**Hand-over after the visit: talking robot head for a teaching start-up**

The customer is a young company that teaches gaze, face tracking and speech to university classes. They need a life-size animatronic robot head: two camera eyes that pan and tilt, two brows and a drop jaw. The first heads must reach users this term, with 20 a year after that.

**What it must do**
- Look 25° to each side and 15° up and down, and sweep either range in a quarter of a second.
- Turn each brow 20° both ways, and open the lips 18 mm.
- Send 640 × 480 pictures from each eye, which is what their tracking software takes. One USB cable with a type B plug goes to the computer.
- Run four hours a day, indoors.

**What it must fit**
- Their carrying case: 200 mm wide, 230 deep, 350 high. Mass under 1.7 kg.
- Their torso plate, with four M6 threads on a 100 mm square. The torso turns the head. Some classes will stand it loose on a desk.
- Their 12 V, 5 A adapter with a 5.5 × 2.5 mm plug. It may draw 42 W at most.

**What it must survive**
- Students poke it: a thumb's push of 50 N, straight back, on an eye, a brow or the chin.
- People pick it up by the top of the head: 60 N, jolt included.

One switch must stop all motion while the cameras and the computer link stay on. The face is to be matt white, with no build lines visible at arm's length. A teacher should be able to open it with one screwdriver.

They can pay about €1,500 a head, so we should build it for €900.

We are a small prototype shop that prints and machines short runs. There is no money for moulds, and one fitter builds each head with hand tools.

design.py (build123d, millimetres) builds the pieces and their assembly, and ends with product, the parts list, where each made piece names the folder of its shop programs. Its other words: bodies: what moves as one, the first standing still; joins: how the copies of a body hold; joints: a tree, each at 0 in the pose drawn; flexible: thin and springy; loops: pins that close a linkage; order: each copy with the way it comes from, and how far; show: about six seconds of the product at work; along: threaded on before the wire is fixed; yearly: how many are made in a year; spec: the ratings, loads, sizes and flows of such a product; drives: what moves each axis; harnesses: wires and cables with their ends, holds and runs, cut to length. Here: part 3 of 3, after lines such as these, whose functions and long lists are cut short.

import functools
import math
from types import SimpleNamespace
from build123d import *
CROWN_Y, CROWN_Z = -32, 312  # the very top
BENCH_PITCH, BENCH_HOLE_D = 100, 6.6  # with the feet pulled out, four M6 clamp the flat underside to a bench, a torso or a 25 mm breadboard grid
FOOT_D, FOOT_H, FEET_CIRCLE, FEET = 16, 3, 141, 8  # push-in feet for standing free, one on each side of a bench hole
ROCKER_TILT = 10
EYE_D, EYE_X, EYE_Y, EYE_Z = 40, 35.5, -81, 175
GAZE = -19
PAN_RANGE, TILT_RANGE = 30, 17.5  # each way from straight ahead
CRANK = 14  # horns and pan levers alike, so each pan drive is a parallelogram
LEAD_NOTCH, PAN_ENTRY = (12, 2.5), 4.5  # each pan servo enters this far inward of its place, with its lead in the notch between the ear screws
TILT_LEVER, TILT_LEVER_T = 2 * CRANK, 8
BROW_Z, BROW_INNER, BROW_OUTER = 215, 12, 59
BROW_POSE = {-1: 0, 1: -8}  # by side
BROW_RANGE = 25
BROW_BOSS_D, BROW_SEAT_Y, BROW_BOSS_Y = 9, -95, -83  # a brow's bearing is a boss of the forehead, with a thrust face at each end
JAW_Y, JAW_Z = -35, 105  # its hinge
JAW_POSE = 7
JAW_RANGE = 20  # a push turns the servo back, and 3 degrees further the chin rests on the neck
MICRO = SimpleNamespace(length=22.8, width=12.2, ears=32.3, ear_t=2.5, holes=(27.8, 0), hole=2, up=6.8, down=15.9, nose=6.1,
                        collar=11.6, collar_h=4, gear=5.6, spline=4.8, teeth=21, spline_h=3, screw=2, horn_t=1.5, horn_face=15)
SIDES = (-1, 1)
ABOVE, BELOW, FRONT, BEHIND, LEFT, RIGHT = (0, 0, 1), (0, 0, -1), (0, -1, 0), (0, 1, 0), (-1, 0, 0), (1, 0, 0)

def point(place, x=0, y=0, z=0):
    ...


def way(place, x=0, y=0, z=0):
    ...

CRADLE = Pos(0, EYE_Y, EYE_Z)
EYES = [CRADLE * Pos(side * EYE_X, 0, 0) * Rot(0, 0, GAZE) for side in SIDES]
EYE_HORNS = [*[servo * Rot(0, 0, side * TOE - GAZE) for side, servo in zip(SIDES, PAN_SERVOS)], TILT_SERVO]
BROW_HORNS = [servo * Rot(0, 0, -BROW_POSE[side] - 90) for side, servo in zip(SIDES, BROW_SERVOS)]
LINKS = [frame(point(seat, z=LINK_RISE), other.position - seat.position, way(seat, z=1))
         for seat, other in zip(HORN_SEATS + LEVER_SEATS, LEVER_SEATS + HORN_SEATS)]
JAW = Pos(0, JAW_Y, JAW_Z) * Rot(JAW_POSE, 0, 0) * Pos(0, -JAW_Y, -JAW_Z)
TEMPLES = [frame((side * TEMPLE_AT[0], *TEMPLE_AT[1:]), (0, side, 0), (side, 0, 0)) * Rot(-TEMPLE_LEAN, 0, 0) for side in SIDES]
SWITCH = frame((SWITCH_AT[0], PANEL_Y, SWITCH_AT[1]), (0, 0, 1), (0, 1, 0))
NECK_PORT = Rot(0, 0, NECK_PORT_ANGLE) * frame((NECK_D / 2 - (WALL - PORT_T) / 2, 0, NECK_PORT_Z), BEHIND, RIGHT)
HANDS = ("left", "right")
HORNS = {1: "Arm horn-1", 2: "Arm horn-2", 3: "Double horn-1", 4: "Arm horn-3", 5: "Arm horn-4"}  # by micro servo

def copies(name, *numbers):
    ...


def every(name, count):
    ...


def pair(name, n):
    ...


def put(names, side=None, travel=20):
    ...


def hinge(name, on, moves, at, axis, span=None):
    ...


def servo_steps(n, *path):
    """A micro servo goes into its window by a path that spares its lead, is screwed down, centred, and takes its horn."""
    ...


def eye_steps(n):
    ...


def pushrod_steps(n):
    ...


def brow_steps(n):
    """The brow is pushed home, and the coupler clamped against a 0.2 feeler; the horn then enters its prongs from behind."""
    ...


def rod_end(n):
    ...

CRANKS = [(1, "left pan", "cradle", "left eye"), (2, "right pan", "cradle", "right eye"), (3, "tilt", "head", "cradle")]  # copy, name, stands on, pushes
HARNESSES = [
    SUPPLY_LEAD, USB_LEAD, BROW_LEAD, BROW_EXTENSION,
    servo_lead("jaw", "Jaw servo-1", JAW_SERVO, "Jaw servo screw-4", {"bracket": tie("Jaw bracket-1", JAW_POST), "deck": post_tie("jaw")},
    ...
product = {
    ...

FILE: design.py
    "bodies": {
        "head": ["Base-1"],
        "cradle": ["Tilt cradle-1", "Tilt axle-1", *every("Axle clip", 2), *every("Micro servo", 2), *every("Servo screw", 4), "Lever insert-3", *rod_end(6)],
        **{f"{hand} eye": [*[f"{name}-{n}" for name in ("Eyeball", "Eye carrier", "Camera", "Lens", "Lens lock ring", "Lever insert")], *rod_end(n + 3),
                           *pair("Stub pin", n), *pair("Camera screw", n), *pair("Eyeball screw", n)] for n, hand in enumerate(HANDS, 1)},
        **{f"{name} horn": [f"Micro servo output-{n}", HORNS[n], f"Horn screw-{n}", f"Link nut-{n}", *rod_end(n)] for n, name, _, _ in CRANKS},
        **{f"{name} rod": [f"Pushrod-{n}", *copies("Link eye", n, n + 3), *copies("Rod nut", n, n + 3)] for n, name, _, _ in CRANKS},
        **{f"{hand} brow": [f"{hand.title()} brow-1", f"Brow shaft-{n}", f"Brow coupler-{n}", f"Coupler insert-{n}", f"Set screw-{n}"] for n, hand in enumerate(HANDS, 1)},
        **{f"{hand} brow horn": [f"Micro servo output-{n}", HORNS[n], f"Horn screw-{n}"] for n, hand in enumerate(HANDS, 4)},
        "jaw": ["Jaw-1", "Jaw servo output-1", "Round horn-1", "Round horn screw-1", "Jaw bearing outer-1", *every("Jaw arm screw", 4)],
        "rocker": ["Stop switch rocker-1"],
    },
    "joins": [
        # The inserts are knurled and melted into their holes
        *[[name, host, "press"] for host, names in {
            "Neck-1": every("Neck insert", 8),
            "Lower face-1": every("Lower face insert", 8),
            "Mid face-1": every("Mid face insert", 6),
            "Forehead-1": every("Forehead insert", 4),
            "Jaw bracket-1": every("Jaw servo insert", 4) + ["Pivot insert-1"],
            "Jaw-1": ["Jaw bearing outer-1"],
            "Eye deck-1": every("Deck insert", 4),
            "Eye pedestal-1": every("Pedestal insert", 2) + every("Tilt bush", 2),
            "Tilt cradle-1": ["Tilt axle-1", "Lever insert-3"],
            **{f"Eye carrier-{n}": pair("Stub pin", n) + [f"Lever insert-{n}"] for n in (1, 2)},
            **{f"Brow coupler-{n}": [f"Coupler insert-{n}"] for n in (1, 2)},
        }.items() for name in names],
        *[[f"Magnet-{n}", "Mid face-1" if n <= 4 else "Forehead-1", "glue"] for n in range(1, 9)],
        *[[f"Magnet-{n}", f"Magnet-{n + 4}", "magnet"] for n in range(1, 5)],
        *[[name, "Base-1", "snap"] for name in every("Foot", FEET)],
        *[[f"Brow shaft-{n}", f"{hand.title()} brow-1", "glue"] for n, hand in enumerate(HANDS, 1)],
        ["Mouth baffle-1", "Jaw bracket-1", "glue"],
        ["Stop switch-1", "Neck-1", "snap"],
    ],
    "joints": [
        hinge("eye tilt", "head", "cradle", CRADLE.position, RIGHT, [-TILT_RANGE, TILT_RANGE]),
        *[hinge(f"{hand} eye pan", "cradle", f"{hand} eye", eye.position, ABOVE, [-PAN_RANGE - GAZE, PAN_RANGE - GAZE]) for hand, eye in zip(HANDS, EYES)],
        *[hinge(f"{hand} brow", "head", f"{hand} brow", (side * EYE_X, BROW_BOSS_Y, BROW_Z), BEHIND, [-BROW_RANGE - BROW_POSE[side], BROW_RANGE - BROW_POSE[side]])
          for hand, side in zip(HANDS, SIDES)],
        *[hinge(f"{hand} brow horn", "head", f"{hand} brow horn", horn.position, BEHIND) for hand, horn in zip(HANDS, BROW_HORNS)],
        hinge("jaw", "head", "jaw", (0, JAW_Y, JAW_Z), RIGHT, [-JAW_POSE, JAW_RANGE - JAW_POSE]),
        *[hinge(f"{name} horn", on, f"{name} horn", EYE_HORNS[n - 1].position, way(EYE_HORNS[n - 1], z=1)) for n, name, on, _ in CRANKS],
        *[{"name": f"{name} rod", "type": "ball", "on": f"{name} horn", "moves": f"{name} rod", "at": LINKS[n - 1].position, "axis": way(LINKS[n - 1], z=1)}
          for n, name, _, _ in CRANKS],
        hinge("stop switch", "head", "rocker", point(SWITCH, z=1), way(SWITCH, y=1), [-2 * ROCKER_TILT, 0]),
    ],
    "loops": [
        *[{"between": [f"{name} rod", pushed], "type": "ball", "at": LINKS[n + 2].position, "axis": way(LINKS[n + 2], z=1)} for n, name, _, pushed in CRANKS],
        *[{"between": [f"{hand} brow", f"{hand} brow horn"], "type": "slot", "at": point(horn, -CRANK, 0, MICRO.horn_face - MICRO.horn_t / 2), "axis": BEHIND, "along": way(horn, x=1)}
          for hand, horn in zip(HANDS, BROW_HORNS)],
    ],
    # Peak is the stall torque, of the micro servos at their rated 4.8 V and of the jaw's at 5.1 V; rated is a third of it.
    # The tilt linkage is taken at its 2:1 of mid range; it rises to 2.8:1 looking down
    "drives": [
        *[{"joint": joint, "by": [f"Micro servo-{n}", f"Micro servo output-{n}"], "rated": 0.06 * ratio, "peak": 0.18 * ratio, "speed": 600 / ratio}
          for n, joint, ratio in ((1, "left eye pan", 1), (2, "right eye pan", 1), (3, "eye tilt", TILT_LEVER / CRANK), (4, "left brow", 1), (5, "right brow", 1))],
        {"joint": "jaw", "by": ["Jaw servo-1", "Jaw servo output-1"], "rated": 0.28, "peak": 0.85, "speed": 300},
    ],
    "harnesses": HARNESSES,
    "order": [
        put("Neck-1"),
        put(every("Neck insert", 4), ABOVE), put(copies("Neck insert", 5, 6, 7, 8), BELOW),
        put("Supply socket-1", BEHIND, 35), put("Panel nut-1", FRONT),
        put("Fuse holder-1", BEHIND, 45), put("Panel nut-2", FRONT, 35),
        put(["Stop switch-1", "Stop switch rocker-1"], BEHIND, 35),
        put("USB socket-1", FRONT), put(every("USB screw", 2), BEHIND), put("Lead grommet-1", way(NECK_PORT, z=1)),
        {"group": "lower face", "steps": [put("Lower face-1"), put(every("Lower face insert", 8), ABOVE), put("Lead grommet-2", RIGHT)]},
        put("@lower face", ABOVE, 40), put(every("Neck washer", 4), ABOVE, 40), put(every("Neck screw", 4), ABOVE, 45),
        {"group": "mid face", "steps": [put("Mid face-1"), put(every("Mid face insert", 4), ABOVE),
                                        *[put(f"Mid face insert-{n}", way(temple, z=1)) for n, temple in enumerate(TEMPLES, 5)], put(every("Magnet", 4), ABOVE)]},
        put("@mid face", ABOVE), put(every("Seam screw", 4), ABOVE),
        # Jaw drive, eye module and controller go in and out through the open top.
        {"group": "jaw drive", "steps": [
            put("Jaw bracket-1"), put(every("Jaw servo insert", 4), RIGHT), put("Pivot insert-1", LEFT),
            {"group": "jaw servo", "steps": [put(["Jaw servo-1", "Jaw servo output-1"]), put(every("Servo grommet", 4), RIGHT)]},
            put("@jaw servo", ABOVE, 35), put(every("Jaw servo screw", 4), RIGHT), put("Round horn-1", RIGHT),
            {"group": "jaw", "steps": [put("Jaw-1"), put(["Jaw bearing inner-1", "Jaw bearing outer-1"], LEFT)]},
            put("@jaw", way(JAW, y=-1), 45), put("Round horn screw-1", RIGHT), put(every("Jaw arm screw", 4), RIGHT),
            put("Shoulder screw-1", LEFT, 25),
            put("Mouth baffle-1", ABOVE, 35)]},
        {"put": ["@jaw drive"], "path": [(0, 0, 3), (0, 11.5, 0), (0, 0, 38), (0, 14, 0), (0, 0, 120)]},
        put(every("Jaw bracket washer", 4), ABOVE, 40), put(every("Jaw bracket screw", 4), ABOVE, 40),
        {"group": "eye module", "steps": [
            put("Eye deck-1"), put(every("Deck insert", 4), ABOVE), *servo_steps(3, (0, 0, 30)),
            {"group": "eyes", "steps": [
                put("Eye pedestal-1"), put(every("Pedestal insert", 2), BELOW),
                {"put": ["Tilt bush-1"], "path": [(7, 0, 0), (0, 0, 15)]}, {"put": ["Tilt bush-2"], "path": [(-7, 0, 0), (0, 0, 15)]},
                {"group": "cradle", "steps": [put("Tilt cradle-1"), put("Lever insert-3", RIGHT),
                                              *servo_steps(1, (PAN_ENTRY, 0, 0), (0, 0, -40)), *servo_steps(2, (-PAN_ENTRY, 0, 0), (0, 0, -40))]},
                put("@cradle", ABOVE, 30), put("Tilt axle-1", LEFT, 35), put(every("Axle clip", 2), ABOVE),
                *eye_steps(1), *eye_steps(2), *pushrod_steps(1), *pushrod_steps(2)]},
            put("@eyes", ABOVE), put(every("Pedestal screw", 2), BELOW), *pushrod_steps(3)]},
        {"put": ["@eye module"], "path": [(0, 20.5, 0), (0, 0, 90)]},
        put(every("Deck washer", 4), ABOVE), put(every("Deck screw", 4), ABOVE),
        put("Controller-1", ABOVE, 80), put(every("Board screw", 4), ABOVE),
        {"group": "base", "steps": [put("Base-1"), put(every("Foot", FEET), BELOW)]},
        put("@base", BELOW), put(every("Base screw", 4), BELOW),
        {"group": "forehead", "steps": [put("Forehead-1"), put(every("Forehead insert", 4), BELOW), put(copies("Magnet", 5, 6, 7, 8), BELOW),
                                        *brow_steps(1), *brow_steps(2)]},
        put("@forehead", ABOVE, 30), *[put(f"Temple screw-{n}", way(temple, z=1)) for n, temple in enumerate(TEMPLES, 1)],
    ],
    "show": [
        {"move": {"left eye pan": 49, "right eye pan": 49, "eye tilt": -17, "jaw": -7, "left brow": 10, "right brow": 8}, "seconds": 1},
        {"move": {"left eye pan": 19, "right eye pan": 19, "eye tilt": -5, "left brow": -22, "right brow": 30, "jaw": 13}, "seconds": 1},
        {"move": {"eye tilt": 0, "jaw": -6}, "seconds": 0.5},
        {"move": {"jaw": 7, "left brow": 0, "right brow": 8}, "seconds": 0.4},
        {"move": {"jaw": -6}, "seconds": 0.4},
        {"move": {"jaw": 9}, "seconds": 0.4},
        {"move": {"left eye pan": 29, "right eye pan": 9, "eye tilt": 8, "left brow": 22, "right brow": -14, "jaw": -7}, "seconds": 1},
        {"move": {"left eye pan": -11, "right eye pan": -11, "eye tilt": 17}, "seconds": 0.8},
        {"move": {"left eye pan": 0, "right eye pan": 0, "eye tilt": 0, "left brow": 0, "right brow": 0, "jaw": 0}, "seconds": 0.6},
    ],
    # The mass is an estimate: 1070 g of head and 480 g of base, without the desk clamp.
    "spec": {"grams": 1550, "size": [171, 203, CROWN_Z], "volts": 12, "watts": 42, "mates": [["Base-1", f"holes {BENCH_PITCH}"]],
             "loads": [*[{"on": copy, "newtons": 50, "way": BEHIND} for copy in ("Eyeball-2", "Right brow-1", "Jaw-1")],  # a thumb's push
                       {"on": "Forehead-1", "newtons": 60, "way": ABOVE}]},  # carried by the forehead, with a jolt of 4 g
}
